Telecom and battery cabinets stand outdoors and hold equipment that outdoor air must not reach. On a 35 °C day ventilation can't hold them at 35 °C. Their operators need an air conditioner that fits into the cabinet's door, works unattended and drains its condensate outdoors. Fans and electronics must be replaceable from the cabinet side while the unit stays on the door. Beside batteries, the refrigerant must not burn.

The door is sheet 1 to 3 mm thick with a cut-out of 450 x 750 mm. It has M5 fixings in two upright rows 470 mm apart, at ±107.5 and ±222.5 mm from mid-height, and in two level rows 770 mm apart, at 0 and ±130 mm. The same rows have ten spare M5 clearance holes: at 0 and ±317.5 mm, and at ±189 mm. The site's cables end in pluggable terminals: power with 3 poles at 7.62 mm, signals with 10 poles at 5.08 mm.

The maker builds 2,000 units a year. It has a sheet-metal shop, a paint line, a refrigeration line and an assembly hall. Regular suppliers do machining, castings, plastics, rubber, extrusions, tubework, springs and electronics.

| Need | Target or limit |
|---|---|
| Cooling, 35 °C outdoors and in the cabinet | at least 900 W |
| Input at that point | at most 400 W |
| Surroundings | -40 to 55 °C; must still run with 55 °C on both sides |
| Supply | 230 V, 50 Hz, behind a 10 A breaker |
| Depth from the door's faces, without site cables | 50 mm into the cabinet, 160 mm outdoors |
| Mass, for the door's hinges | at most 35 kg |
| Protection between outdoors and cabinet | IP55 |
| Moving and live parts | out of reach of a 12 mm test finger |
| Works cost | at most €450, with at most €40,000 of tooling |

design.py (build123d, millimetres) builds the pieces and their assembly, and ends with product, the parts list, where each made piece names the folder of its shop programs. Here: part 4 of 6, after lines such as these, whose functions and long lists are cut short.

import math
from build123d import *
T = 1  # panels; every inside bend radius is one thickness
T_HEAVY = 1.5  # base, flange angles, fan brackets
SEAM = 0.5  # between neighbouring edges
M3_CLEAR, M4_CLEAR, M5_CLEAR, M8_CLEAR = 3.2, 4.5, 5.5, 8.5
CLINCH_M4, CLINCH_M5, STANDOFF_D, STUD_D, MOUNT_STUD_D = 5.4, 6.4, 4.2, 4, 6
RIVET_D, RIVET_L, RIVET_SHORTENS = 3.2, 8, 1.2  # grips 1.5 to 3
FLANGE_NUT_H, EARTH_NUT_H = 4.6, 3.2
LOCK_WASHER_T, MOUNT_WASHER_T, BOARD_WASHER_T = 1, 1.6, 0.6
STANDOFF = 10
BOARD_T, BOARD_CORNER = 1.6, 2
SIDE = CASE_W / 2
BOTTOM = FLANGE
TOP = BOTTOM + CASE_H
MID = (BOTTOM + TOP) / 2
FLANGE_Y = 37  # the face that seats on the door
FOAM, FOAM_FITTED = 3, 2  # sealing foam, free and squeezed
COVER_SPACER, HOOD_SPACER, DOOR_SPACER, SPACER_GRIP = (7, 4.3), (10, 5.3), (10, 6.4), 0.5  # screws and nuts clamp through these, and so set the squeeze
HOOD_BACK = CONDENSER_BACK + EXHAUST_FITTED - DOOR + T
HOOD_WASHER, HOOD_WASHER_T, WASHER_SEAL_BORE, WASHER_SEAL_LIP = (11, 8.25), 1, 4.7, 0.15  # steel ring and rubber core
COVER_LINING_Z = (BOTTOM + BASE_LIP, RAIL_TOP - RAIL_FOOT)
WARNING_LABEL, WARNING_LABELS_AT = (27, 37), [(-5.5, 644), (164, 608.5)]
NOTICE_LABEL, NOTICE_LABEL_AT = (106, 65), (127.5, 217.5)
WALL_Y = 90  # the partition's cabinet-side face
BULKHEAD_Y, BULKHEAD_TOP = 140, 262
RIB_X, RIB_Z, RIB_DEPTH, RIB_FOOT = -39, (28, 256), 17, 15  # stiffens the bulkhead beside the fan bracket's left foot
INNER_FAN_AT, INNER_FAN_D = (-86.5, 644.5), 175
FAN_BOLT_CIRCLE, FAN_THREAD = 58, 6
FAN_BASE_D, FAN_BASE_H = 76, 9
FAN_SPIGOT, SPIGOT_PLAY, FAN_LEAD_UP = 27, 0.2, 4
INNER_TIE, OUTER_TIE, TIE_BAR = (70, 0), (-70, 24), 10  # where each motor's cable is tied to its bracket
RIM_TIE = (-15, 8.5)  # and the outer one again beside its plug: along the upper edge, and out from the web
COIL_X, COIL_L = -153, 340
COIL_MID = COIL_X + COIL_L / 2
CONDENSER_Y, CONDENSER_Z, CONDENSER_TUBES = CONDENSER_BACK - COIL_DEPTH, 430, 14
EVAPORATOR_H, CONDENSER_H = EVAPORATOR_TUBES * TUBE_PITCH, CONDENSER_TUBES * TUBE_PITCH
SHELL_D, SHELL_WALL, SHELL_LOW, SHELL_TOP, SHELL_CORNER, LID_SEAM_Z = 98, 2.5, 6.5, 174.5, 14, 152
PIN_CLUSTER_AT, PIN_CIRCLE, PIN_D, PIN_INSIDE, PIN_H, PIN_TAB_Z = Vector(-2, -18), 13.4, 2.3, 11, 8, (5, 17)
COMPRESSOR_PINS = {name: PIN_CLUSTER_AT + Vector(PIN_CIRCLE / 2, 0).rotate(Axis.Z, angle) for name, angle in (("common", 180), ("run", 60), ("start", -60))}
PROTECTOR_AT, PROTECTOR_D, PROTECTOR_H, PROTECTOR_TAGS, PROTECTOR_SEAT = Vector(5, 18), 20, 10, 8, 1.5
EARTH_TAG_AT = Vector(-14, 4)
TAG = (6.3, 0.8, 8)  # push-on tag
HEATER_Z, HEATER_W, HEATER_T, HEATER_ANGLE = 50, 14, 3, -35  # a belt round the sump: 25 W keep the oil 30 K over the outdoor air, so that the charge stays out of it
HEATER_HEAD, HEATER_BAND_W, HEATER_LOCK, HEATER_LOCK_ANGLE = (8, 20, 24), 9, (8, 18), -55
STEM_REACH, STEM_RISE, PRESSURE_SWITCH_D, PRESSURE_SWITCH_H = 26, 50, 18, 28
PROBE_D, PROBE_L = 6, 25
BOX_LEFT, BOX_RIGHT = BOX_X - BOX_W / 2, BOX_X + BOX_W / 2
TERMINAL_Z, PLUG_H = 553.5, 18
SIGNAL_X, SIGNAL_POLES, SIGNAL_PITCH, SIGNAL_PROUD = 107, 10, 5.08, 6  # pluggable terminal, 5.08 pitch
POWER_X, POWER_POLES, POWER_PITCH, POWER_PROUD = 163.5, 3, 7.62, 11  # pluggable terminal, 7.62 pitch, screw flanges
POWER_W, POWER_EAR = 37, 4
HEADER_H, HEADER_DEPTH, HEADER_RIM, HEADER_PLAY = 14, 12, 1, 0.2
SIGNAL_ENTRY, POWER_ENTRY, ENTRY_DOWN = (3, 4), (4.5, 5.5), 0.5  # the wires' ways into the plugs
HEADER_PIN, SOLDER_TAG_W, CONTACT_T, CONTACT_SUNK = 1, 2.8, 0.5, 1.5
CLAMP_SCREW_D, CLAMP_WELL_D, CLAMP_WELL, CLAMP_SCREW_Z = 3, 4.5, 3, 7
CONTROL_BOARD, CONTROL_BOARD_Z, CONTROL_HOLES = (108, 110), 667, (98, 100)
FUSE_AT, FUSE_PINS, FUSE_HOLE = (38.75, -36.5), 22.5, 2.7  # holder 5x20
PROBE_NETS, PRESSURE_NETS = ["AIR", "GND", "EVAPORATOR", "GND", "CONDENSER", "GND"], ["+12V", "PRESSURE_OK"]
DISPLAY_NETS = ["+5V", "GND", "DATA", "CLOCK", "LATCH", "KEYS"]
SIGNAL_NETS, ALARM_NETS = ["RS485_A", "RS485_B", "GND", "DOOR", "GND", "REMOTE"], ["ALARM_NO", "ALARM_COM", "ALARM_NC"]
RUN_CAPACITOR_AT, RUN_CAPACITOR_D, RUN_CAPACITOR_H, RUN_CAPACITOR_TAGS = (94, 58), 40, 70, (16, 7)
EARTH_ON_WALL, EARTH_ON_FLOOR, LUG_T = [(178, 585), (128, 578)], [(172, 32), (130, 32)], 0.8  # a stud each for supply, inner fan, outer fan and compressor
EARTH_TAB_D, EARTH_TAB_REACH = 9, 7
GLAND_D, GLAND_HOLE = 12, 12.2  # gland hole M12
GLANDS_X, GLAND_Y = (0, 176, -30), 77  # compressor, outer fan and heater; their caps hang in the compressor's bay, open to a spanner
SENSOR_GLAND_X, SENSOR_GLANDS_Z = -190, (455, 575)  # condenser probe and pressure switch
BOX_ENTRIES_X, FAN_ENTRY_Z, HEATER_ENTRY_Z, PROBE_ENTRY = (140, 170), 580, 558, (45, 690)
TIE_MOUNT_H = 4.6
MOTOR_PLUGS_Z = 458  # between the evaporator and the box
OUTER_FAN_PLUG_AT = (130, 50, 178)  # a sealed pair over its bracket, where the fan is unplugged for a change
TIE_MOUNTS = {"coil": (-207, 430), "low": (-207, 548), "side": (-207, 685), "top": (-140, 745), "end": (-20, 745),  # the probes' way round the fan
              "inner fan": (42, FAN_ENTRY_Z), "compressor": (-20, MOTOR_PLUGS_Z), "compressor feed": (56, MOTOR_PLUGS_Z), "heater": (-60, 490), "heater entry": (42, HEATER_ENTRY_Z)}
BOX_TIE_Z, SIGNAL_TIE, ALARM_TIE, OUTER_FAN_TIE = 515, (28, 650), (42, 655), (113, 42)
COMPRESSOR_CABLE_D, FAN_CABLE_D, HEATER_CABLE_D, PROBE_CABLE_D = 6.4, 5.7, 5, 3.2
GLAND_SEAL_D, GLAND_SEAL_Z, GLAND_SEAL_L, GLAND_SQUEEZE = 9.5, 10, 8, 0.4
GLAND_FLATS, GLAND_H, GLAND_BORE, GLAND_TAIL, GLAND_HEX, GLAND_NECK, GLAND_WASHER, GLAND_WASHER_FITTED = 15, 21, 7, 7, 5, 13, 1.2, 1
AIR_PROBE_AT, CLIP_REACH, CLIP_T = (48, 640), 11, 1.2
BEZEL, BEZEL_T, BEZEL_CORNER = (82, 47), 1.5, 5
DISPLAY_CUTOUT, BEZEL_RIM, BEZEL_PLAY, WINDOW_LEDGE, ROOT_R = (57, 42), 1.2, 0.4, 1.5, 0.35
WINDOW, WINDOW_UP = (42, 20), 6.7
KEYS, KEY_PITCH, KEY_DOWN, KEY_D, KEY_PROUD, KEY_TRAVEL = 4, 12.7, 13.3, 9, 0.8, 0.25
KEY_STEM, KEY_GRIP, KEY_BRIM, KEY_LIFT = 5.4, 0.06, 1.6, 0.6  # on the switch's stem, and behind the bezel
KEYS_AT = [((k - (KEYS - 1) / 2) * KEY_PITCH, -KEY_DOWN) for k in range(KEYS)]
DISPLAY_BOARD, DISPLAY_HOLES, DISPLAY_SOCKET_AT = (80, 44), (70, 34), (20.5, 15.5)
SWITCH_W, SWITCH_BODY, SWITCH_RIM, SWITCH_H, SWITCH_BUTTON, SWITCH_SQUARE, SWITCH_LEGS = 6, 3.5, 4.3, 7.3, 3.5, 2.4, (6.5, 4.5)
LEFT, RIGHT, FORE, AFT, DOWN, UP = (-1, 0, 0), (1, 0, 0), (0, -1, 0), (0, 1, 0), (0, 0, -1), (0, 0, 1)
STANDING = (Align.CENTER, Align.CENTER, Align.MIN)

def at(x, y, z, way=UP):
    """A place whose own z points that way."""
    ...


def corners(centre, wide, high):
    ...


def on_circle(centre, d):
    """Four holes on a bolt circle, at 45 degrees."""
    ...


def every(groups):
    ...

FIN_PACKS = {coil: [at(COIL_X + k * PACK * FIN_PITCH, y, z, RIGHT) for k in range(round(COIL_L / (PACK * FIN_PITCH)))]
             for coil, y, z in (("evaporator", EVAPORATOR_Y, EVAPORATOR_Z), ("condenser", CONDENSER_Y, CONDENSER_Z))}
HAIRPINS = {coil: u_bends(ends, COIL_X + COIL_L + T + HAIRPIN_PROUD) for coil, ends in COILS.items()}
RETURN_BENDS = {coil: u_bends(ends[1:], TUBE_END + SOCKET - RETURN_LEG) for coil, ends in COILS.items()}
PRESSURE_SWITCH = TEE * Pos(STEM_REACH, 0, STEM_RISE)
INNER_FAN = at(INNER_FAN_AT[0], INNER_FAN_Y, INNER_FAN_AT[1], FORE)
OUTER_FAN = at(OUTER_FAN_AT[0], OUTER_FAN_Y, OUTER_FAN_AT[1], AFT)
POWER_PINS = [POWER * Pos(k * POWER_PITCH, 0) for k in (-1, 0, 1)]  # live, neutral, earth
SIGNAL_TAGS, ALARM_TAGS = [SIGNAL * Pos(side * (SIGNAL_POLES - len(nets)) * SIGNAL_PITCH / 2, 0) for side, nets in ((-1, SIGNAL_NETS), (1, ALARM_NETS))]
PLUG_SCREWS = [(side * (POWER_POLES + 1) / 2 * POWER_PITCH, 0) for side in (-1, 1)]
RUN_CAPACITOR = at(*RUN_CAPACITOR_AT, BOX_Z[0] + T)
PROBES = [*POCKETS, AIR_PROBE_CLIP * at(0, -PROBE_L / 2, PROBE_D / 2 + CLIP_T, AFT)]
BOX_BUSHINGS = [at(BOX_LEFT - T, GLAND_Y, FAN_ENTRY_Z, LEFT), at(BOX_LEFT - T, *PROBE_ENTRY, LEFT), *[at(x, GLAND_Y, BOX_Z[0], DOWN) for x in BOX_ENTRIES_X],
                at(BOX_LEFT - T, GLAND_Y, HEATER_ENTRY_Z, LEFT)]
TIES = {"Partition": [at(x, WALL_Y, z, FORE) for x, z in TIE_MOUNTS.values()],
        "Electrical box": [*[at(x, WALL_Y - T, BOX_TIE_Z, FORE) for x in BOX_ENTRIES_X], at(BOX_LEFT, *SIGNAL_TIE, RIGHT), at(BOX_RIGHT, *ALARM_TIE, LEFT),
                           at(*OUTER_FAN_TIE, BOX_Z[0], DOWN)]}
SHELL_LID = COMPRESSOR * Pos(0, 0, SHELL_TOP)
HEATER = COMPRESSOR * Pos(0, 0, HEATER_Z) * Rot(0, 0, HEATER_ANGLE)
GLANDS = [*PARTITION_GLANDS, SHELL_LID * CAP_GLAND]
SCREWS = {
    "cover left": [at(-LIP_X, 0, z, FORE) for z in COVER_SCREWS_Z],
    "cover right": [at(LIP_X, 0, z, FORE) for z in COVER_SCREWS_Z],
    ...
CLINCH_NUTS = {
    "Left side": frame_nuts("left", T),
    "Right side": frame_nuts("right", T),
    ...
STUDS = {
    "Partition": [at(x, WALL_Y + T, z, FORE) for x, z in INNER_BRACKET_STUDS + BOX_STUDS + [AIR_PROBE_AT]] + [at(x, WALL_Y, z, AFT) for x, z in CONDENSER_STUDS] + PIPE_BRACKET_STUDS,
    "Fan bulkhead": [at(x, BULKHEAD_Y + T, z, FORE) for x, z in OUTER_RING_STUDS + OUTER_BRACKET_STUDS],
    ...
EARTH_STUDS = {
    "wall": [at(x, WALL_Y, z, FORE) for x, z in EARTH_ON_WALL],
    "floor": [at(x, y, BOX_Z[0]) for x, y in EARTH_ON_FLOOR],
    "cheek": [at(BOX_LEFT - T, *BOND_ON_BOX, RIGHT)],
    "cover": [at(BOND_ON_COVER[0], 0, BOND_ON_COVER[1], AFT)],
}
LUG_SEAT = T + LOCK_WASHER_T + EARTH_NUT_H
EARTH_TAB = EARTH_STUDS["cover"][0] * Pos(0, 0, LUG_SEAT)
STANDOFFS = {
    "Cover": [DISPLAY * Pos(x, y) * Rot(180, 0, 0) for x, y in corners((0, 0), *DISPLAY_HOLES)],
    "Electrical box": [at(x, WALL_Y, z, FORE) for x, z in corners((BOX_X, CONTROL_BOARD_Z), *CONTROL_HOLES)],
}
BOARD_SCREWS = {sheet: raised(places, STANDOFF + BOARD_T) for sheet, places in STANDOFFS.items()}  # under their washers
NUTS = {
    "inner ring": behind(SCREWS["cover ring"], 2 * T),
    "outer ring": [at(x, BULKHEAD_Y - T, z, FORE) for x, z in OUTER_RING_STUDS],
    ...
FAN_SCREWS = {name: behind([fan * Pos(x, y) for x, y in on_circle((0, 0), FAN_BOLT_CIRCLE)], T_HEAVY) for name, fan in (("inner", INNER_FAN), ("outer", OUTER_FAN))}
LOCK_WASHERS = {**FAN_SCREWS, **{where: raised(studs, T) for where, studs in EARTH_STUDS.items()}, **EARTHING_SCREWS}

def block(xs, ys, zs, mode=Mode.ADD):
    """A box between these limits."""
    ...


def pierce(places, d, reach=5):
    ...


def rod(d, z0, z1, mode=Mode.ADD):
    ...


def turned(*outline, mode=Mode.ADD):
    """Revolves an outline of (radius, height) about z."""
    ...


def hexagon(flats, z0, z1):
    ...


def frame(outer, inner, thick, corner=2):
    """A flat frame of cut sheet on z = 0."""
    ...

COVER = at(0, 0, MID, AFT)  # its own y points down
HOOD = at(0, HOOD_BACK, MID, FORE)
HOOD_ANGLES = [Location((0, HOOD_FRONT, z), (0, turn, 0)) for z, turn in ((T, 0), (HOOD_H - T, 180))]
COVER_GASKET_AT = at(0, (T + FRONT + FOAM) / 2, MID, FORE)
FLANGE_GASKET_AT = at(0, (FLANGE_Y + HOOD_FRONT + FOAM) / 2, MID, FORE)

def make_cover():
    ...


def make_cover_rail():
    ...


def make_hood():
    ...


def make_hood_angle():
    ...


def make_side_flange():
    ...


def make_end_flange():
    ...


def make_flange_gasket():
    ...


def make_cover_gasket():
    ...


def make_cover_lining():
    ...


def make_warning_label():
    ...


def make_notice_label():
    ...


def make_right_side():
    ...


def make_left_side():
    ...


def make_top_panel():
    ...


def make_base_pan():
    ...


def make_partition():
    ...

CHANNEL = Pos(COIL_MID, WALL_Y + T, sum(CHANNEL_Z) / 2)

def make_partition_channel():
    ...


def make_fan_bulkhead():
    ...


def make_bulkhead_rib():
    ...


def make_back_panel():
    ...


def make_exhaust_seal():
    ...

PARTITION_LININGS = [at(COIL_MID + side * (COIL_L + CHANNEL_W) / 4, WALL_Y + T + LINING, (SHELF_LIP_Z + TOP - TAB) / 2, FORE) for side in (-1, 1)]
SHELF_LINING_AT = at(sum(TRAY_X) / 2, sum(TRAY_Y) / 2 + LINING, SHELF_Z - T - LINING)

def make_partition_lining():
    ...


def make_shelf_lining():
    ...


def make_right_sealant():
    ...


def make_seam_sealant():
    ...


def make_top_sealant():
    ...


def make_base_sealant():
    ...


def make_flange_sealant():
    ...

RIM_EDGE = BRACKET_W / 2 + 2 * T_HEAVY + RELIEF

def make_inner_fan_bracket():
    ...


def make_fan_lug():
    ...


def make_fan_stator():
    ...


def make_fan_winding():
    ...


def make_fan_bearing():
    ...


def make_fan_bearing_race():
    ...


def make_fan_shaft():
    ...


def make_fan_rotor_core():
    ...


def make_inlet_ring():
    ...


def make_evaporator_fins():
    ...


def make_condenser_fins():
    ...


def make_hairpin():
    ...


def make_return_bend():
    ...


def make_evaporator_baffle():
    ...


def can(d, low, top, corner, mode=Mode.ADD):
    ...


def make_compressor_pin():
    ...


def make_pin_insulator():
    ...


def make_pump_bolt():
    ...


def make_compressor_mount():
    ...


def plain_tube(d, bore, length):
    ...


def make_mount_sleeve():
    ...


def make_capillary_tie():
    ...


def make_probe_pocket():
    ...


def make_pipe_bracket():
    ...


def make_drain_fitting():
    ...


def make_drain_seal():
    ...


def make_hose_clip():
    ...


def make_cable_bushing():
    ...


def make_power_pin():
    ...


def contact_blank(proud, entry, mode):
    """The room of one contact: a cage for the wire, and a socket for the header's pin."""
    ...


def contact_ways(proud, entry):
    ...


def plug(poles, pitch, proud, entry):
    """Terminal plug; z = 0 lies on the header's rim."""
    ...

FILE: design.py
def make_signal_plug_contact():
    wide, high = SIGNAL_ENTRY
    roof, mouth = high / 2 - ENTRY_DOWN, SIGNAL_PROUD - CONTACT_SUNK
    with BuildPart() as contact:
        contact_blank(SIGNAL_PROUD, SIGNAL_ENTRY, Mode.ADD)
        contact_ways(SIGNAL_PROUD, SIGNAL_ENTRY)
        with BuildSketch(Plane.YZ), Locations((roof, mouth - CONTACT_T)):  # the tongue that bites the wire
            Rectangle(high, CONTACT_T / 2, rotation=30, align=(Align.MAX, Align.MAX))
        extrude(amount=wide / 2 - CONTACT_T / 2, both=True)
    return contact.part


CLAMP_SEAT = at(0, PLUG_H / 2 - CLAMP_WELL, CLAMP_SCREW_Z, AFT)


def make_power_plug():
    with BuildPart() as body:
        Box(POWER_W, PLUG_H, POWER_EAR, align=STANDING)
        plug(POWER_POLES, POWER_PITCH, POWER_PROUD, POWER_ENTRY)
        pierce([at(x, y, 0) for x, y in PLUG_SCREWS], M3_CLEAR)
        with GridLocations(POWER_PITCH, 0, POWER_POLES, 1), Locations(CLAMP_SEAT):
            rod(CLAMP_WELL_D, 0, CLAMP_WELL, Mode.SUBTRACT)
            rod(CLAMP_SCREW_D, CLAMP_WELL - PLUG_H / 2, 0, Mode.SUBTRACT)
    return body.part


def make_power_plug_contact():
    with BuildPart() as contact:  # with its clamp screw as one
        contact_blank(POWER_PROUD, POWER_ENTRY, Mode.ADD)
        contact_ways(POWER_PROUD, POWER_ENTRY)
        with Locations(CLAMP_SEAT):
            rod(CLAMP_SCREW_D, CLAMP_WELL - PLUG_H / 2, 0)
            rod(CLAMP_WELL_D - SEAM, 0, CLAMP_WELL - CONTACT_SUNK)
            with Locations((0, 0, CONTACT_T)):
                Box(CLAMP_WELL_D, CONTACT_T, CLAMP_WELL, align=STANDING, mode=Mode.SUBTRACT)
    return contact.part


def circuit_board(size, holes):
    frame(size, None, BOARD_T, BOARD_CORNER)
    pierce([at(x, y, 0) for x, y in corners((0, 0), *holes)], M3_CLEAR)


def make_control_board():
    with BuildPart() as board:
        circuit_board(CONTROL_BOARD, CONTROL_HOLES)
        pierce([at(*FUSE_AT, 0)], FUSE_HOLE)
    return board.part


def make_display_board():
    with BuildPart() as board:
        circuit_board(DISPLAY_BOARD, DISPLAY_HOLES)
        pierce([at(x, y, 0) for key in KEYS_AT for x, y in corners(key, *SWITCH_LEGS)], 1)
    return board.part


def make_display_bezel():
    wide, high = [size - 2 * BEZEL_PLAY for size in DISPLAY_CUTOUT]
    with BuildPart() as bezel:  # z = 0 lies on the cover
        frame(BEZEL, None, BEZEL_T, BEZEL_CORNER)
        fillet(bezel.edges().group_by(Axis.Z)[-1], 0.6)
        with BuildSketch(mode=Mode.PRIVATE) as hollow:
            Rectangle(wide - 2 * BEZEL_RIM, high - 2 * BEZEL_RIM)
            with Locations((0, WINDOW_UP - WINDOW[1] / 2 - WINDOW_LEDGE)):
                Rectangle(WINDOW[0] + 2 * WINDOW_LEDGE, high, align=(Align.CENTER, Align.MIN), mode=Mode.SUBTRACT)
            fillet(hollow.vertices(), 0.8)
        with BuildSketch():  # the rim that locates it, and the window's ledge
            RectangleRounded(wide, high, 0.8 + BEZEL_RIM)
            add(hollow.sketch, mode=Mode.SUBTRACT)
        extrude(amount=-BEZEL_RIM)
        fillet([edge for edge in bezel.edges().filter_by_position(Axis.Z, 0, 0) if abs(edge.center().X) < wide / 2 + 1 and abs(edge.center().Y) < high / 2 + 1], ROOT_R)
        with BuildSketch(), Locations((0, WINDOW_UP)):
            RectangleRounded(*WINDOW, 0.8)
        extrude(amount=BEZEL_T, mode=Mode.SUBTRACT)
        fillet(bezel.edges(Select.LAST).group_by(Axis.Z)[0], ROOT_R)
        with BuildSketch(), Locations((0, WINDOW_UP)):
            RectangleRounded(WINDOW[0] - 2 * WINDOW_LEDGE, WINDOW[1] - 2 * WINDOW_LEDGE, 0.8)
        extrude(amount=-BEZEL_RIM, mode=Mode.SUBTRACT)
        pierce([at(x, y, 0) for x, y in KEYS_AT], KEY_D + 2 * BEZEL_PLAY)
    return bezel.part


def make_display_window():
    with BuildPart() as window:
        frame((WINDOW[0] - SEAM, WINDOW[1] - SEAM), None, BEZEL_T, 0.6)
    return window.part


def make_key():
    r, foot, roof, top = KEY_D / 2, SWITCH_RIM - STANDOFF, KEY_PROUD, BEZEL_T + KEY_PROUD
    with BuildPart() as key:  # z = 0 is the back of the bezel
        with BuildSketch(Plane.XZ) as section:
            roots = [(KEY_STEM / 2 + 0.1, roof), (r - 1, roof), (r, -KEY_LIFT)]
            Polygon((0, foot), (KEY_STEM / 2, foot), *roots[:2], (r - 1, -KEY_BRIM), (r + 1, -KEY_BRIM), (r + 1, -KEY_LIFT), roots[2], (r, top), (0, top), align=None)
            fillet([section.vertices().sort_by_distance(root)[0] for root in roots], ROOT_R)
            fillet(section.vertices().sort_by_distance((r, top))[0], 2 * ROOT_R)
        revolve(axis=Axis.Z)
        with BuildSketch(Plane.XY.offset(foot)):  # grips two flats of the switch's stem, and clears its corners
            RectangleRounded(SWITCH_SQUARE + SEAM, SWITCH_SQUARE - KEY_GRIP, ROOT_R)
        extrude(amount=roof - foot, mode=Mode.SUBTRACT)
    return key.part

def make_switch_body():
    with BuildPart() as body:
        Box(SWITCH_W, SWITCH_W, SWITCH_BODY, align=STANDING)
        rod(SWITCH_BUTTON + 0.2, SWITCH_BODY - 0.5, SWITCH_BODY, Mode.SUBTRACT)
        rod(SWITCH_BUTTON + 1.2, SWITCH_BODY - 1 - KEY_TRAVEL, SWITCH_BODY - 0.4, Mode.SUBTRACT)
        for x, y in corners((0, 0), *SWITCH_LEGS):
            block((x - 0.15, x + 0.15), (y - 0.35, y + 0.35), (-3.5, 1.3))
            block((0.8 * x, x), (y - 0.35, y + 0.35), (1, 1.3))
    return body.part


def make_switch_button():
    with BuildPart() as button:
        rod(SWITCH_BUTTON + 1, SWITCH_BODY - 1, SWITCH_BODY - 0.4)
        rod(SWITCH_BUTTON, SWITCH_BODY - 1, SWITCH_RIM)
        with Locations((0, 0, SWITCH_RIM)):
            Box(SWITCH_SQUARE, SWITCH_SQUARE, SWITCH_H - SWITCH_RIM, align=STANDING)
    return button.part


def make_run_capacitor():
    with BuildPart() as case:
        can(RUN_CAPACITOR_D, 0, RUN_CAPACITOR_H, 1)
        rod(RUN_CAPACITOR_D - 4, RUN_CAPACITOR_H - 2, RUN_CAPACITOR_H, Mode.SUBTRACT)
        rod(8, -10, 0)
    return case.part


def make_run_capacitor_tags():
    poles, pair = RUN_CAPACITOR_TAGS
    with BuildPart() as tags:
        with Locations((0, 0, RUN_CAPACITOR_H - 2)), GridLocations(poles, 0, 2, 1):
            Box(TAG[0], pair + TAG[1], TAG[1], align=STANDING)
            with GridLocations(0, pair, 1, 2):
                Box(*TAG[:2], 11, align=STANDING)
    return tags.part


def make_earth_tab():
    wide, thick, long = TAG
    with BuildPart() as tab:  # the cover's earth lead pulls off here for service
        with BuildSketch():
            Circle(EARTH_TAB_D / 2)
            Rectangle(EARTH_TAB_REACH + long, wide, align=(Align.MAX, Align.CENTER))
            Circle(M4_CLEAR / 2, mode=Mode.SUBTRACT)
        extrude(amount=thick)
        chamfer(tab.edges().filter_by(Axis.Z).group_by(Axis.X)[0], thick)
    return tab.part


def make_cable_gland():
    with BuildPart() as gland:  # z = 0 is the panel's face
        rod(GLAND_D, -GLAND_TAIL, GLAND_NECK)
        chamfer(gland.edges().sort_by(Axis.Z)[0], 0.7)
        hexagon(GLAND_FLATS, GLAND_WASHER_FITTED, GLAND_HEX)
        rod(GLAND_BORE, -GLAND_TAIL, GLAND_NECK, Mode.SUBTRACT)
        rod(GLAND_SEAL_D, GLAND_SEAL_Z, GLAND_NECK, Mode.SUBTRACT)
    return gland.part


def make_gland_cap():
    low, cone, roof, r = GLAND_HEX + 1, GLAND_NECK + SEAM, GLAND_SEAL_Z + GLAND_SEAL_L, GLAND_SEAL_D / 2
    with BuildPart() as cap:  # its cone closes the insert on the cable
        rod(GLAND_FLATS - 0.6, low, GLAND_H)
        fillet(cap.edges().sort_by(Axis.Z)[-1], 3)
        hexagon(GLAND_FLATS, low, cone)
        turned((0, low), (GLAND_D / 2, low), (GLAND_D / 2, cone), (r, cone), (r - GLAND_SQUEEZE, cone + 1), (r - GLAND_SQUEEZE, roof), (0, roof), mode=Mode.SUBTRACT)
        rod(GLAND_BORE, roof, GLAND_H, Mode.SUBTRACT)
    return cap.part


def make_gland_washer():
    return plain_tube(GLAND_FLATS, GLAND_D, GLAND_WASHER)


def make_compressor_cable_seal():
    return plain_tube(GLAND_SEAL_D, COMPRESSOR_CABLE_D, GLAND_SEAL_L)


def make_fan_cable_seal():
    return plain_tube(GLAND_SEAL_D, FAN_CABLE_D, GLAND_SEAL_L)


def make_heater_cable_seal():
    return plain_tube(GLAND_SEAL_D, HEATER_CABLE_D, GLAND_SEAL_L)


def make_probe_cable_seal():
    return plain_tube(GLAND_SEAL_D, PROBE_CABLE_D, GLAND_SEAL_L)


def make_tie_mount():
    with BuildPart() as mount:
        frame((19, 19), None, 1.5)
        Box(8, 8, TIE_MOUNT_H, align=STANDING)
        block((-4, 4), (-2.2, 2.2), (1.5, 3.4), Mode.SUBTRACT)
        block((-2.2, 2.2), (-4, 4), (1.5, 3.4), Mode.SUBTRACT)
    return mount.part


def make_probe():
    with BuildPart() as probe:
        can(PROBE_D, 0, PROBE_L, 1)
    return probe.part


def make_probe_clip():
    middle = PROBE_D / 2 + CLIP_T
    with BuildPart() as clip:  # drawn closed
        with BuildSketch(Plane.XZ):
            Rectangle(CLIP_REACH + 5, 2 * CLIP_T, align=Align.MIN)
            with Locations((0, middle)):
                Circle(middle)
                Circle(PROBE_D / 2, mode=Mode.SUBTRACT)
        extrude(amount=5, both=True)
        pierce([at(CLIP_REACH, 0, 0)], 4.4)
    return clip.part


# ================================================================ fasteners
def screw(d, length, head, high):
    with BuildPart() as part:
        rod(head, 0, high)
        fillet(part.edges().sort_by(Axis.Z)[-1], 0.55 * high)
        rod(d, -length, 0)
        chamfer(part.edges().sort_by(Axis.Z)[0], 0.12 * d)
        with BuildSketch(Plane.XZ, Plane.YZ):  # cross recess
            Polygon((-0.5 * d, high), (-0.1 * d, high - 0.5 * d), (0.1 * d, high - 0.5 * d), (0.5 * d, high), align=None)
        extrude(amount=0.1 * d, both=True, mode=Mode.SUBTRACT)
    return part.part


def make_case_screw():
    return screw(4, 8, 8, 1.2)


def make_hood_screw():
    return screw(5, 12, 9.5, 3.7)


def make_clip_screw():
    return screw(5, 8, 9.5, 3.7)


def make_fan_screw():
    return screw(4, 8, 8, 3.1)


def make_board_screw():
    return screw(3, 6, 5.6, 2.4)


def make_plug_screw():
    return screw(3, 10, 5.6, 2.4)


def clinch_nut(d, shank, body):
    with BuildPart() as nut:
        turned((d / 2, -0.9), (shank / 2, -0.9), (shank / 2, 0), (body / 2, 0), (body / 2, 2), (d / 2, 2))
    return nut.part


def make_clinch_nut():
    return clinch_nut(4, CLINCH_M4, 7.9)


def make_hood_nut():
    return clinch_nut(5, CLINCH_M5, 8.7)


def stud(d, length):
    with BuildPart() as part:
        rod(d, 0, length)
        chamfer(part.edges().sort_by(Axis.Z)[-1], 0.11 * d)
    return part.part


def make_stud():
    return stud(STUD_D, 10)


def make_earth_stud():
    return stud(STUD_D, 15)


def make_mount_stud():
    return stud(MOUNT_STUD_D, 35)


def make_standoff():
    return plain_tube(STANDOFF_D, 3, STANDOFF)


def nut(d, flats, high, collar=0):
    with BuildPart() as part:
        hexagon(flats, 0, high)
        if collar:
            rod(flats - 0.6, high, collar)
        rod(d, 0, high + collar, Mode.SUBTRACT)
    return part.part


def make_mount_nut():
    return nut(6, 10, 5.2, 7)


def make_earth_nut():
    return nut(4, 7, EARTH_NUT_H)


def make_capacitor_nut():
    return nut(8, 13, 4)


def make_locknut():
    return nut(GLAND_D, 18, 5)


def make_flange_nut():
    with BuildPart() as part:  # the teeth under the flange aren't drawn
        hexagon(7, 0, FLANGE_NUT_H)
        turned((0, 0), (5, 0), (5, 0.8), (3.4, 1.5), (0, 1.5))
        rod(4, 0, FLANGE_NUT_H, Mode.SUBTRACT)
    return part.part


def make_cover_spacer():
    return plain_tube(*COVER_SPACER, FOAM_FITTED)


def make_hood_spacer():
    return plain_tube(*HOOD_SPACER, FOAM_FITTED)


def make_door_spacer():
    return plain_tube(*DOOR_SPACER, FOAM_FITTED)


def make_hood_washer():
    return plain_tube(*HOOD_WASHER, HOOD_WASHER_T)  # bears on a bare land of the flange, and so earths the hood


def make_hood_washer_seal():
    bore, rim, crest = WASHER_SEAL_BORE / 2, HOOD_WASHER[1] / 2, HOOD_WASHER[1] / 2 - 2 * WASHER_SEAL_LIP
    low, high = -WASHER_SEAL_LIP, HOOD_WASHER_T + WASHER_SEAL_LIP
    with BuildPart() as seal:  # bonded into the ring; squeezed between head and flange, it shuts the screw's way through the gasket
        turned((bore, low), (crest, low), (rim, 0), (rim, HOOD_WASHER_T), (crest, high), (bore, high))
    return seal.part


# Serrated washers to DIN 6798, as pressed; their teeth aren't drawn
def make_clip_washer():
    return plain_tube(10, 5.3, LOCK_WASHER_T)


def make_board_washer():
    return plain_tube(6, M3_CLEAR, BOARD_WASHER_T)


def make_capacitor_washer():
    return plain_tube(15, 8.4, LOCK_WASHER_T)


def make_lock_washer():
    return plain_tube(8, 4.3, LOCK_WASHER_T)


def make_mount_washer():
    return plain_tube(18, 6.4, MOUNT_WASHER_T)


def blind_rivet(grip):
    r, tip = RIVET_D / 2, RIVET_SHORTENS - RIVET_L
    with BuildPart() as rivet:  # as set, with the stump of its mandrel
        turned((0, tip), (1.4, tip), (2.3, -grip - 1.3), (2.3, -grip), (r, -grip), (r, 0), (3.35, 0), (3.35, 0.45), (2.2, 1.05), (1, 1.3), (1, 0.4), (0, 0.4))
    return rivet.part


def make_rivet():
    return blind_rivet(2 * T)


def make_base_rivet():
    return blind_rivet(T + T_HEAVY)


# ================================================================ names of copies
def copies(piece, count):
    return [f"{piece}-{n}" for n in range(1, count + 1)]


def named(piece, groups, *keys):
    """The copies of a piece in these of its groups, each with its place."""
    places = [(key, place) for key, group in groups.items() for place in group]
    return {f"{piece}-{n}": place for n, (key, place) in enumerate(places, 1) if key in keys}


def put(names, way, travel=60):
    return {"put": [names] if isinstance(names, str) else list(names), "from": way, "travel": travel}


def fit(piece, groups, *keys, only=None, sign=1, travel=15):
    """Steps that put these fasteners in along their axes; only picks those that come from one way."""
    ways = {}
    for name, place in named(piece, groups, *keys).items():
        ways.setdefault(tuple(round(sign * v) for v in place.z_axis.direction), []).append(name)
    return [put(names, way, travel) for way, names in ways.items() if only in (None, way)]


def pressed_in(sheet):
    """A sheet, and the nuts, studs and standoffs that are pressed into it."""
    return [{"put": [f"{sheet}-1"]}, *fit("Clinch nut", CLINCH_NUTS, sheet), *fit("Stud", STUDS, sheet, sign=-1), *fit("Standoff", STANDOFFS, sheet, sign=-1)]


def board_fixings(sheet):
    return [*fit("Board washer", BOARD_SCREWS, sheet), *fit("Board screw", BOARD_SCREWS, sheet)]


def case_screws(*keys):
    """These groups of screws, after the washers of those that have one."""
    return [*fit("Lock washer", LOCK_WASHERS, *keys), *fit("Case screw", SCREWS, *keys)]


def made(name, material, finish, **more):
    return {name: {"folder": name.lower().replace(" ", "_"), "material": material, "finish": finish, **more}}


def bought(name, sold_as, material, finish, grams, **more):
    return {name: {"bought": sold_as, "material": material, "finish": finish, "grams": grams, **more}}


def thread(male, d, pitch, z0, z1, x=0, y=0):
    return {"male": male, "d": d, "pitch": pitch, "from": [x, y, z0], "to": [x, y, z1]}


def joined(names, to, how):
    return [[name, to, how] for name in names]


def group(name, *steps):
    return {"group": name, "steps": list(steps)}


def first(*names):
    return {"put": list(names)}


def packs(coil):
    return copies(f"{coil.capitalize()} fins", len(FIN_PACKS[coil]))


def coil_steps(coil):
    """Fins and end plates are laced with hairpins, which are expanded; then the return bends are brazed in."""
    name = coil.capitalize()
    return [first(f"{name} fins-1"), *[put(pack, RIGHT, 20) for pack in packs(coil)[1:]], put(f"{name} left plate-1", LEFT), put(f"{name} right plate-1", RIGHT),
            put(named("Hairpin", HAIRPINS, coil), RIGHT, COIL_L + 40), put(named("Return bend", RETURN_BENDS, coil), LEFT, 25)]


def coil_joins(coil):
    hairpins, bends = list(named("Hairpin", HAIRPINS, coil)), named("Return bend", RETURN_BENDS, coil)
    return [*[join for part in (*packs(coil), *[f"{coil.capitalize()} {side} plate-1" for side in ("left", "right")]) for join in joined(hairpins, part, "crimp")],
            *[join for k, bend in enumerate(bends) for join in joined(hairpins[k:k + 2], bend, "solder")]]


def gland_parts(n):
    return [f"Cable gland-{n}", f"Gland cap-{n}", f"Gland washer-{n}", GLAND_SEALS[n - 1]]


def fan_pieces(side, sold_as, rotor_grams, impeller_grams):
    return {**bought(f"{side} fan stator", sold_as, "aluminium and electrical steel", "dark grey paint", 380, threads=[thread(False, 4, 0.7, 0, FAN_THREAD, x, y) for x, y in on_circle((0, 0), FAN_BOLT_CIRCLE)]),
            **bought(f"{side} fan winding", sold_as, "copper winding", "#33241c paint", 170),  # dipped in dark varnish
            **bought(f"{side} fan bearing", sold_as, "stainless steel 440C", "stainless steel", 9),
            **bought(f"{side} fan bearing race", sold_as, "stainless steel 440C", "stainless steel", 3),
            **bought(f"{side} fan shaft", sold_as, "stainless steel 420", "stainless steel", 17),
            **bought(f"{side} fan rotor", sold_as, "aluminium A380", "aluminium", rotor_grams),
            **bought(f"{side} fan rotor core", sold_as, "electrical steel", "dark grey paint", 185),
            **bought(f"{side} impeller", sold_as, "PA6-GF30", "black plastic", impeller_grams)}


def fan_turning(side):
    return [f"{side} fan rotor-1", f"{side} fan rotor core-1", f"{side} impeller-1", f"{side} fan shaft-1", *copies(f"{side} fan bearing race", 2)]


def fan_steps(side, bracket_from):
    return [first(f"{side} fan stator-1", f"{side} fan winding-1", *copies(f"{side} fan bearing", 2), *fan_turning(side)), put(f"{side} fan bracket-1", bracket_from, 90),
            *fit("Lock washer", LOCK_WASHERS, side.lower()), *fit("Fan screw", FAN_SCREWS, side.lower())]


# ================================================================ wiring
GLAND_SEALS = ["Compressor cable seal-1", "Fan cable seal-1", "Heater cable seal-1", *copies("Probe cable seal", 2), "Compressor cable seal-2"]
# Terminal panel and box are wired on the bench. The last piece of each stage:
PANEL_READY = "Power header-1"
BOX_READY = list(named("Board screw", BOARD_SCREWS, "Electrical box"))[-1]
PANEL_FITTED = list(named("Case screw", SCREWS, "recess"))[-1]
BOX_FITTED = list(named("Flange nut", NUTS, "box"))[-1]
# The cables to the outdoor motors go up through their glands with bare crimped contacts, and the housings are clicked on above the evaporator.
# They stay in the unit: the outer fan unplugs in the bay, and the compressor at the tabs under its cap.
MOTOR_PLUGS = {"Compressor": ("Mini-Fit 2x3", (18, WALL_Y - TIE_MOUNT_H - COMPRESSOR_CABLE_D / 2, MOTOR_PLUGS_Z)), "Outer fan link": ("Mini-Fit 2x2", (150, 14, MOTOR_PLUGS_Z + 8))}


def socket(ref, board="Control board-1"):
    return {"board": board, "ref": ref}


def terminals(ref, out=DOWN):
    return {**socket(ref), "out": out}


def end(on, by, point, out, **more):
    return {"on": on, "by": by, "at": point, "out": out, **more}


def strip(point, along):
    return {"by": "strip", "at": point, "along": along}


def earth_ring(n, out):
    place = every(EARTH_STUDS)[n - 1] * Pos(0, 0, LUG_SEAT)
    return end(f"Earth stud-{n}", "ring M4", place.position, out, row=place.z_axis.direction)


def motor_plug(name, feed):
    """The two halves of a motor's plug: on the cable from the bay, and on its feed from the box."""
    kind, point = MOTOR_PLUGS[name]
    return [{"by": kind, "at": point, "out": out, "mates": f"{other}.plug", "fitted_in_place": True, "after": BOX_FITTED} for out, other in ((LEFT, feed), (RIGHT, name))]


def in_gland(n):
    return {"by": GLAND_SEALS[n - 1], "at": (GLANDS[n - 1] * Pos(0, 0, GLAND_SEAL_Z + GLAND_SEAL_L / 2)).position, "along": GLANDS[n - 1].z_axis.direction}


def tied(mount, d, along):
    n = [*TIE_MOUNTS, "compressor in box", "outer fan in box", "signals", "alarm", "outer fan"].index(mount)
    return {"tie": f"Tie mount-{n + 1}", "at": (every(TIES)[n] * Pos(0, 0, TIE_MOUNT_H + d / 2)).position, "along": along}


def supply_harness():
    live, neutral, earth = [end(f"Power pin-{n}", "spade 6.3", (place * Pos(0, 0, -HEADER_DEPTH - 1)).position, AFT) for n, place in enumerate(POWER_PINS, 1)]
    return [{"name": "Supply", "after": PANEL_READY,
             "ends": {"live": live, "neutral": neutral, "board": {**terminals("J4"), "after": PANEL_FITTED}},
             "holds": {"fork": {"at": (160, 64, 578), "along": (0, 1, 3)}},
             "runs": [["live", 39, "fork", 33, "board"], ["neutral", 39, "fork"]],
             "wires": [["AC_L", "live.1", "board.2", "1.5 mm2 brown", 2.4], ["AC_N", "neutral.1", "board.1", "1.5 mm2 blue", 2.4]]},
            {"name": "Earth lead", "after": PANEL_READY,
             "ends": {"inlet": earth, "stud": {**earth_ring(1, DOWN), "after": PANEL_FITTED}},
             "runs": [["inlet", 90, (178, 66, 540), "stud"]],
             "wires": [["PE", "inlet.1", "stud.1", "1.5 mm2 green-yellow"]]},
            {"name": "Cover earth",
             "ends": {"box": earth_ring(5, UP), "cover": end("Earth tab-1", "spade 6.3", (EARTH_TAB * Pos(-EARTH_TAB_REACH, 0, LUG_T / 2)).position, LEFT, row=UP)},
             "runs": [["box", 135, (100, 44, 650), (115, 36, 634), (114, 18, 612), "cover"]],
             "wires": [["PE", "box.1", "cover.1", "1.5 mm2 flex green-yellow"]]}]


def fan_cores(n, amps):
    return [(f"FAN{n}_AUX", "brown", amps / 2), (f"FAN{n}_L", "black", amps), ("AC_N", "blue", amps), ("PE", "green-yellow", 0)]


def motor_cable(kind, d, cores, start, stop):
    return {"kind": kind, "d": d, "from": start, "to": stop, "cores": [[net, str(k), str(k), colour, amps] for k, (net, colour, amps) in enumerate(cores, 1)]}


def stripped(cores, size, *pins):
    """A cable's cores, from the end of its jacket to these pins."""
    return [[net, f"strip.{k}", pin, f"{size} {colour}", amps] for k, ((net, colour, amps), pin) in enumerate(zip(cores, pins), 1)]


def fan_cable(cores, start, stop):
    return motor_cable("4x0.5 cable", FAN_CABLE_D, cores, start, stop)


def fan_wires(cores):
    return stripped(cores, "0.5 mm2", "board.1", "board.2", "board.3", "earth.1")


def fan_lead(side, fan, out):
    return end(f"{side} fan stator-1", "lead", (fan * Pos(out[0] * FAN_BASE_D / 2, 0, FAN_LEAD_UP)).position, out)


def inner_fan_harness():
    cores = fan_cores(1, 0.2)
    bracket = {"tie": "Inner fan bracket-1", "at": (INNER_FAN * Pos(*INNER_TIE, FAN_CABLE_D / 2)).position, "along": RIGHT}
    return {"name": "Inner fan",
            "ends": {"motor": fan_lead("Inner", INNER_FAN, RIGHT), "board": terminals("J1"), "strip": strip((BOX_LEFT + 9, GLAND_Y, FAN_ENTRY_Z), RIGHT), "earth": earth_ring(2, LEFT)},
            "holds": {"bracket": bracket, "wall": tied("inner fan", FAN_CABLE_D, RIGHT)},
            "runs": [["motor", 32, "bracket", 100, (13, 75, 612), "wall", 37, BOX_BUSHINGS[0].position, "strip"], ["strip", 42, "board"], ["strip", 50, "earth"]],
            "cables": [fan_cable(cores, "motor", "strip")], "wires": fan_wires(cores)}


def outer_fan_harnesses():
    cores, (own, feed) = fan_cores(2, 0.26), motor_plug("Outer fan link", "Outer fan feed")
    on_fan, on_link = [{"by": "Deutsch 4", "at": OUTER_FAN_PLUG_AT, "out": out, "mates": other} for out, other in ((LEFT, "Outer fan link.fan"), (RIGHT, "Outer fan.plug"))]
    web, rim = [{"tie": "Outer fan bracket-1", "at": (OUTER_FAN * Pos(x, -up, z)).position, "along": along}
                for x, up, z, along in ((*OUTER_TIE, FAN_CABLE_D / 2, UP), (RIM_TIE[0], RIM_EDGE + FAN_CABLE_D / 2, -RIM_TIE[1] - M4_CLEAR / 2, RIGHT))]
    return [{"name": "Outer fan", "after": "@outer fan",
             "ends": {"motor": fan_lead("Outer", OUTER_FAN, LEFT), "plug": on_fan},
             "holds": {"web": web, "rim": rim},
             "runs": [["motor", 47, "web", 74, (37, 61, 179), "rim", 35, "plug"]],
             "cables": [fan_cable(cores, "motor", "plug")]},
            {"name": "Outer fan link", "after": "@outer fan",
             "ends": {"fan": on_link, "plug": own},
             "holds": {"gland": in_gland(2), "floor": {**tied("outer fan", FAN_CABLE_D, FORE), "after": BOX_FITTED}},
             "runs": [["fan", 75, (180, 62, 192), "gland", 280, (118, 72, 430), "floor", 46, "plug"]],
             "cables": [fan_cable(cores, "fan", "plug")]},
            {"name": "Outer fan feed", "after": BOX_READY,
             "ends": {"plug": feed, "board": terminals("J3"), "strip": strip((160, 80, 552), (-1, 0, 2)), "earth": earth_ring(3, AFT)},
             "holds": {"box": tied("outer fan in box", FAN_CABLE_D, UP)},
             "runs": [["plug", 128, (180, 45, 457), BOX_BUSHINGS[3].position, "box", 39, "strip"], ["strip", 65, "board"], ["strip", 118, (160, 66, 556), (168, 58, 510), "earth"]],
             "cables": [fan_cable(cores, "plug", "strip")], "wires": fan_wires(cores)}]


def compressor_harnesses():
    """The relay feeds the common pin through the overload protector; neutral goes to the run pin, and through the capacitor to the start pin."""
    lid, (own, feed) = SHELL_LID.position, motor_plug("Compressor", "Compressor feed")
    pins = {name: end(f"Compressor pin-{n}", "flag", lid + point + Vector(0, 0, PIN_TAB_Z[1] - 2), RIGHT) for n, (name, point) in enumerate(COMPRESSOR_PINS.items(), 1)}
    protector = [end("Overload protector-1", "flag", lid + PROTECTOR_AT + Vector(0, side * PROTECTOR_TAGS / 2, PROTECTOR_H + TAG[2] - 2), out) for side, out in ((-1, RIGHT), (1, LEFT))]
    tags = [(RUN_CAPACITOR * Pos(x, y, RUN_CAPACITOR_H + 2)).position for x, y in corners((0, 0), *RUN_CAPACITOR_TAGS)]
    cores = [("COMP_L", "brown", 1.9), ("AC_N", "blue", 1.6), ("START", "black", 1.3), ("PE", "green-yellow", 0)]
    cable = ("4x0.75 cable, heat-resistant to 105 C", COMPRESSOR_CABLE_D, cores)
    return [{"name": "Compressor", "after": "@protector",
             "ends": {"plug": own, "strip": strip((GLANDS[-1] * Pos(0, 0, -GLAND_TAIL)).position, LEFT), "run": pins["run"], "start": pins["start"], "protector": protector[0],
                      "shell": end("Compressor shell-1", "flag", lid + EARTH_TAG_AT + Vector(0, 0, TAG[2] - 1), RIGHT)},
             "holds": {"cap": {**in_gland(6), "after": "Cap bolt-1"}, "gland": {**in_gland(1), "after": "Cap bolt-1"}, "wall": {**tied("compressor", COMPRESSOR_CABLE_D, RIGHT), "after": "Cap bolt-1"}},
             "runs": [["strip", 21, "cap", 81, (-24, 75, 201), "gland", 257, (-43, 79, 420), "wall", 26, "plug"],
                      ["strip", 30, "run"], ["strip", 39, "start"], ["strip", 29, "protector"], ["strip", 52, lid + Vector(14, -3, 4), lid + Vector(2, 6.3, 5), "shell"]],
             "cables": [motor_cable(*cable, "plug", "strip")], "wires": stripped(cores, "0.75 mm2", "protector.1", "run.1", "start.1", "shell.1")},
            {"name": "Protector link", "after": "Overload protector-1",
             "ends": {"protector": protector[1], "common": {**pins["common"], "out": LEFT, "after": "@protector"}},
             "runs": [["protector", 60, lid + Vector(-21, -4, 16), "common"]],
             "wires": [["COMMON", "protector.1", "common.1", "0.75 mm2 silicone red", 1.9]]},
            {"name": "Compressor feed", "after": BOX_READY,
             "ends": {"plug": feed, "board": socket("J2"), "earth": earth_ring(4, AFT), "strip": strip((BOX_ENTRIES_X[0], 81.2, BOX_TIE_Z + 15), UP),
                      "capacitor in": end("Run capacitor tags-1", "spade 6.3", (tags[2] + tags[3]) / 2, UP, pins={"neutral": tags[2], "run": tags[3]}),
                      "capacitor out": end("Run capacitor tags-1", "spade 6.3", tags[1], UP)},
             "holds": {"wall": {**tied("compressor feed", COMPRESSOR_CABLE_D, RIGHT), "after": BOX_FITTED}, "box": tied("compressor in box", COMPRESSOR_CABLE_D, UP),
                       "fork": {"at": (124, 60, 575), "along": UP}},
             "runs": [["plug", 26, "wall", 140, (118, GLAND_Y, 456), BOX_BUSHINGS[2].position, "box", 15, "strip"], ["strip", 148, (142, 64, 562), (134, 52, 512), "earth"],
                      ["strip", 60, "fork", 72, (121, 44, 612), "board"], ["fork", 55, (113, 54, 590), "capacitor in"], ["fork", 75, (104, 60, 598), "capacitor out"]],
             "cables": [motor_cable(*cable, "plug", "strip")],
             "wires": [*stripped(cores, "0.75 mm2", "board.2", "capacitor in.run", "capacitor out.1", "earth.1"), ["AC_N", "board.1", "capacitor in.neutral", "0.75 mm2 blue", 1.9]]}]


def heater_harness():
    """The heater's own lead ends in ferrules, which pass the gland and the bushing."""
    cores = [("AC_L_FUSED", "brown", 0.11), ("AC_N", "blue", 0.11)]
    lead = end("Crankcase heater-1", "lead", (HEATER * Pos(SHELL_D / 2 + HEATER_HEAD[0] - HEATER_T, 0, HEATER_W + HEATER_HEAD[2])).position, UP)
    return {"name": "Heater",
            "ends": {"heater": lead, "board": terminals("J9"), "strip": strip((BOX_LEFT + 9, GLAND_Y, HEATER_ENTRY_Z), RIGHT)},
            "holds": {"gland": in_gland(3), "wall": tied("heater", HEATER_CABLE_D, UP), "entry": tied("heater entry", HEATER_CABLE_D, RIGHT)},
            "runs": [["heater", 140, (-56, 62, 165), (-38, 68, 192), "gland", 268, (-60, 83, 400), "wall", 140, "entry", 37, BOX_BUSHINGS[4].position, "strip"], ["strip", 80, (112, 68, 575), "board"]],
            "cables": [motor_cable("2x0.5 silicone cable", HEATER_CABLE_D, cores, "heater", "strip")], "wires": stripped(cores, "0.5 mm2 silicone", "board.1", "board.2")}


def probe_cable(net, start, stop, pin=1):
    return {"kind": "2x0.14 cable", "d": PROBE_CABLE_D, "from": start, "to": stop, "cores": [[net, "1", str(pin), "white", 0.001], ["GND", "2", str(pin + 1), "brown", 0.001]]}


def sensor_harnesses():
    """The condenser's probe and the pressure switch come through the partition, and have plugs of their own on the dry side."""
    evaporator, condenser, air = [end(f"Probe-{n}", "lead", (place * Pos(0, 0, PROBE_L)).position, UP) for n, place in enumerate(PROBES, 1)]
    switch = end("Pressure switch-1", "lead", (PRESSURE_SWITCH * Pos(0, 0, PRESSURE_SWITCH_H)).position, UP)
    probe_plug = {"by": "JST SM 2", "at": (SENSOR_GLAND_X - 4, 50, SENSOR_GLANDS_Z[0] + 40)}
    switch_plug = {"by": "JST SM 3", "at": (SENSOR_GLAND_X - 16, 52, SENSOR_GLANDS_Z[1] + 46)}

    def pressure_cable(start, stop, pin=1):
        return {"kind": "2x0.14 cable", "d": PROBE_CABLE_D, "from": start, "to": stop,
                "cores": [[net, str(k + 1), str(k + pin), colour, 0.04] for k, (net, colour) in enumerate(zip(PRESSURE_NETS, ("red", "yellow")))]}

    return [{"name": "Probes",
             "ends": {"board": {**socket("J5"), "fitted_in_place": True}, "EVAPORATOR": evaporator, "AIR": air,
                      "CONDENSER": {**probe_plug, "out": UP, "mates": "Condenser probe.plug"}, "PRESSURE": {**switch_plug, "out": UP, "mates": "Pressure switch.plug"}},
             "holds": {**{name: tied(name, (1 if name == "coil" else 2) * PROBE_CABLE_D, way) for name, way in (("coil", UP), ("low", UP), ("side", UP), ("top", RIGHT), ("end", RIGHT))},
                       "fork": {"at": (BOX_LEFT - 14, *PROBE_ENTRY), "along": RIGHT}},
             "runs": [["EVAPORATOR", 90, "coil", 120, "low"], ["CONDENSER", 60, "low"], ["PRESSURE", 70, "side"], ["AIR", 64, "fork"],
                      ["low", 145, "side", 105, "top", 122, "end", 110, "fork", 49, BOX_BUSHINGS[1].position, "board"]],
             "cables": [*[probe_cable(net, net, "board", PROBE_NETS.index(net) + 1) for net in PROBE_NETS[::2]], pressure_cable("PRESSURE", "board", len(PROBE_NETS) + 1)]},
            {"name": "Condenser probe",
             "ends": {"probe": condenser, "plug": {**probe_plug, "out": DOWN, "mates": "Probes.CONDENSER", "fitted_in_place": True}},
             "holds": {"gland": in_gland(4)},
             "runs": [["probe", 65, "gland", 44, "plug"]],
             "cables": [probe_cable("CONDENSER", "probe", "plug")]},
            {"name": "Pressure switch",
             "ends": {"switch": switch, "plug": {**switch_plug, "out": DOWN, "mates": "Probes.PRESSURE", "fitted_in_place": True}},
             "holds": {"gland": in_gland(5)},
             "runs": [["switch", 120, (-192, 130, 634), (-191, 115, 600), "gland", 51, "plug"]],
             "cables": [pressure_cable("switch", "plug")]}]


def pin_to_pin(nets, size, amps):
    colours = {"+5V": "red", "GND": "black", "RS485_A": "orange", "RS485_B": "white", "ALARM_NO": "violet", "ALARM_COM": "orange", "ALARM_NC": "pink"}
    return [[net, f"board.{k}", f"far.{k}", f"{size} {colours.get(net, 'grey')}", amps] for k, net in enumerate(nets, 1)]


def display_harness():
    return {"name": "Display", "ends": {"board": socket("J6"), "far": socket("J1", "Display board-1")},
            "runs": [["board", 135, (172, 50, 716), (172, 34, 680), "far"]], "wires": pin_to_pin(DISPLAY_NETS, "AWG26", 0.05)}


def signal_harnesses():
    """The alarm's contact may carry the site's mains, so it has a sleeve of its own, on the other side of the box."""
    signals, alarm = [end(pins, "solder", (place * Pos(0, SOLDER_TAG_W / 2, -HEADER_DEPTH - 5)).position, UP, row=RIGHT, pitch=SIGNAL_PITCH)
                      for pins, place in (("Signal pins-1", SIGNAL_TAGS), ("Alarm pins-1", ALARM_TAGS))]
    return [{"name": "Signals", "after": PANEL_READY, "ends": {"board": {**socket("J7"), "after": PANEL_FITTED}, "far": signals},
             "holds": {"wall": {**tied("signals", 5, DOWN), "after": PANEL_FITTED}}, "wires": pin_to_pin(SIGNAL_NETS, "AWG24", 0.1),
             "runs": [{"via": ["board", 122, (105, 34, 708), "wall", 100, "far"], "cover": "sleeve"}]},
            {"name": "Alarm", "after": PANEL_READY, "ends": {"board": {**terminals("J10", UP), "after": PANEL_FITTED}, "far": alarm},
             "holds": {"wall": {**tied("alarm", 5, DOWN), "after": PANEL_FITTED}}, "wires": pin_to_pin(ALARM_NETS, "0.5 mm2", 2),
             "runs": [{"via": ["board", 115, (172, 56, 736), "wall", 125, "far"], "cover": "sleeve"}]}]


if __name__ == "__main__":
    side_flange, end_flange, warning_label, baffle = make_side_flange(), make_end_flange(), make_warning_label(), make_evaporator_baffle()
    hood_angle, evaporator_fins, condenser_fins = make_hood_angle(), make_evaporator_fins(), make_condenser_fins()
    fan_stator, fan_winding, fan_shaft, inlet_ring = make_fan_stator(), make_fan_winding(), make_fan_shaft(), make_inlet_ring()
    fan_bearing, fan_bearing_race, pump_bolt = make_fan_bearing(), make_fan_bearing_race(), make_pump_bolt()
    pipe_bracket, capillary_tie, clip_screw = make_pipe_bracket(), make_capillary_tie(), make_clip_screw()
    gland_cap, gland_washer, probe_cable_seal, compressor_cable_seal = make_gland_cap(), make_gland_washer(), make_probe_cable_seal(), make_compressor_cable_seal()
    hairpin, return_bend, probe_pocket, probe = make_hairpin(), make_return_bend(), make_probe_pocket(), make_probe()
    fan_lug, pin_insulator, drain_seal, hose_clip = make_fan_lug(), make_pin_insulator(), make_drain_seal(), make_hose_clip()
    partition_lining, drain_fitting = make_partition_lining(), make_drain_fitting()
    door_spacer, washer_seal, clip_washer = make_door_spacer(), make_hood_washer_seal(), make_clip_washer()
    mount, mount_sleeve, mount_stud, mount_washer, mount_nut = make_compressor_mount(), make_mount_sleeve(), make_mount_stud(), make_mount_washer(), make_mount_nut()
    key, switch_body, switch_button = make_key(), make_switch_body(), make_switch_button()
    gland, locknut, cable_bushing, tie_mount = make_cable_gland(), make_locknut(), make_cable_bushing(), make_tie_mount()
    case_screw, hood_screw, fan_screw, board_screw, plug_screw = make_case_screw(), make_hood_screw(), make_fan_screw(), make_board_screw(), make_plug_screw()
    case_nut, hood_nut, hood_washer, flange_nut = make_clinch_nut(), make_hood_nut(), make_hood_washer(), make_flange_nut()
    signal_contact, power_contact, fan_rotor_core = make_signal_plug_contact(), make_power_plug_contact(), make_fan_rotor_core()

    cover_spacer, hood_spacer, board_washer = make_cover_spacer(), make_hood_spacer(), make_board_washer()
    lock_washer, earth_nut, power_pin, compressor_pin = make_lock_washer(), make_earth_nut(), make_power_pin(), make_compressor_pin()
    case_stud, earth_stud, standoff, rivet, base_rivet = make_stud(), make_earth_stud(), make_standoff(), make_rivet(), make_base_rivet()
    assembly = Compound(children=[
        COVER * make_cover(),  # Cover-1
        Location() * make_cover_rail(),  # Cover rail-1
        HOOD * make_hood(),  # Hood-1
        *[place * hood_angle for place in HOOD_ANGLES],  # Hood angle
        *[Location((side * SIDE, FLANGE_Y, MID), (0, side * 90, 0)) * side_flange for side in (-1, 1)],  # Side flange
        *[Location((0, FLANGE_Y, z), (0, turn, 0)) * end_flange for z, turn in ((BOTTOM, 180), (TOP, 0))],  # End flange
        FLANGE_GASKET_AT * make_flange_gasket(),  # Flange gasket-1
        COVER_GASKET_AT * make_cover_gasket(),  # Cover gasket-1
        at(0, T, sum(COVER_LINING_Z) / 2, AFT) * make_cover_lining(),  # Cover lining-1
        *[at(x, 0, z, FORE) * warning_label for x, z in WARNING_LABELS_AT],  # Warning label
        at(NOTICE_LABEL_AT[0], 0, NOTICE_LABEL_AT[1], FORE) * make_notice_label(),  # Notice label-1

        Location() * make_left_side(),  # Left side-1
        Location() * make_right_side(),  # Right side-1
        Location() * make_top_panel(),  # Top panel-1
        Location() * make_base_pan(),  # Base pan-1
        Location() * make_partition(),  # Partition-1
        CHANNEL * make_partition_channel(),  # Partition channel-1
        Location() * make_fan_bulkhead(),  # Fan bulkhead-1
        Pos(RIB_X, BULKHEAD_Y, sum(RIB_Z) / 2) * make_bulkhead_rib(),  # Bulkhead rib-1
        Location() * make_back_panel(),  # Back panel-1
        Location() * make_right_sealant(),  # Right sealant-1
        Location() * make_seam_sealant(),  # Seam sealant-1
        Location() * make_top_sealant(),  # Top sealant-1
        Location() * make_base_sealant(),  # Base sealant-1
        Location() * make_flange_sealant(),  # Flange sealant-1
        *[place * partition_lining for place in PARTITION_LININGS],  # Partition lining
        SHELF_LINING_AT * make_shelf_lining(),  # Shelf lining-1
        at(COIL_MID, HOOD_BACK - T / 2, CONDENSER_Z + CONDENSER_H / 2, FORE) * make_exhaust_seal(),  # Exhaust seal-1

        at(INNER_FAN_AT[0], WALL_Y, INNER_FAN_AT[1], FORE) * make_inner_fan_bracket(),  # Inner fan bracket-1
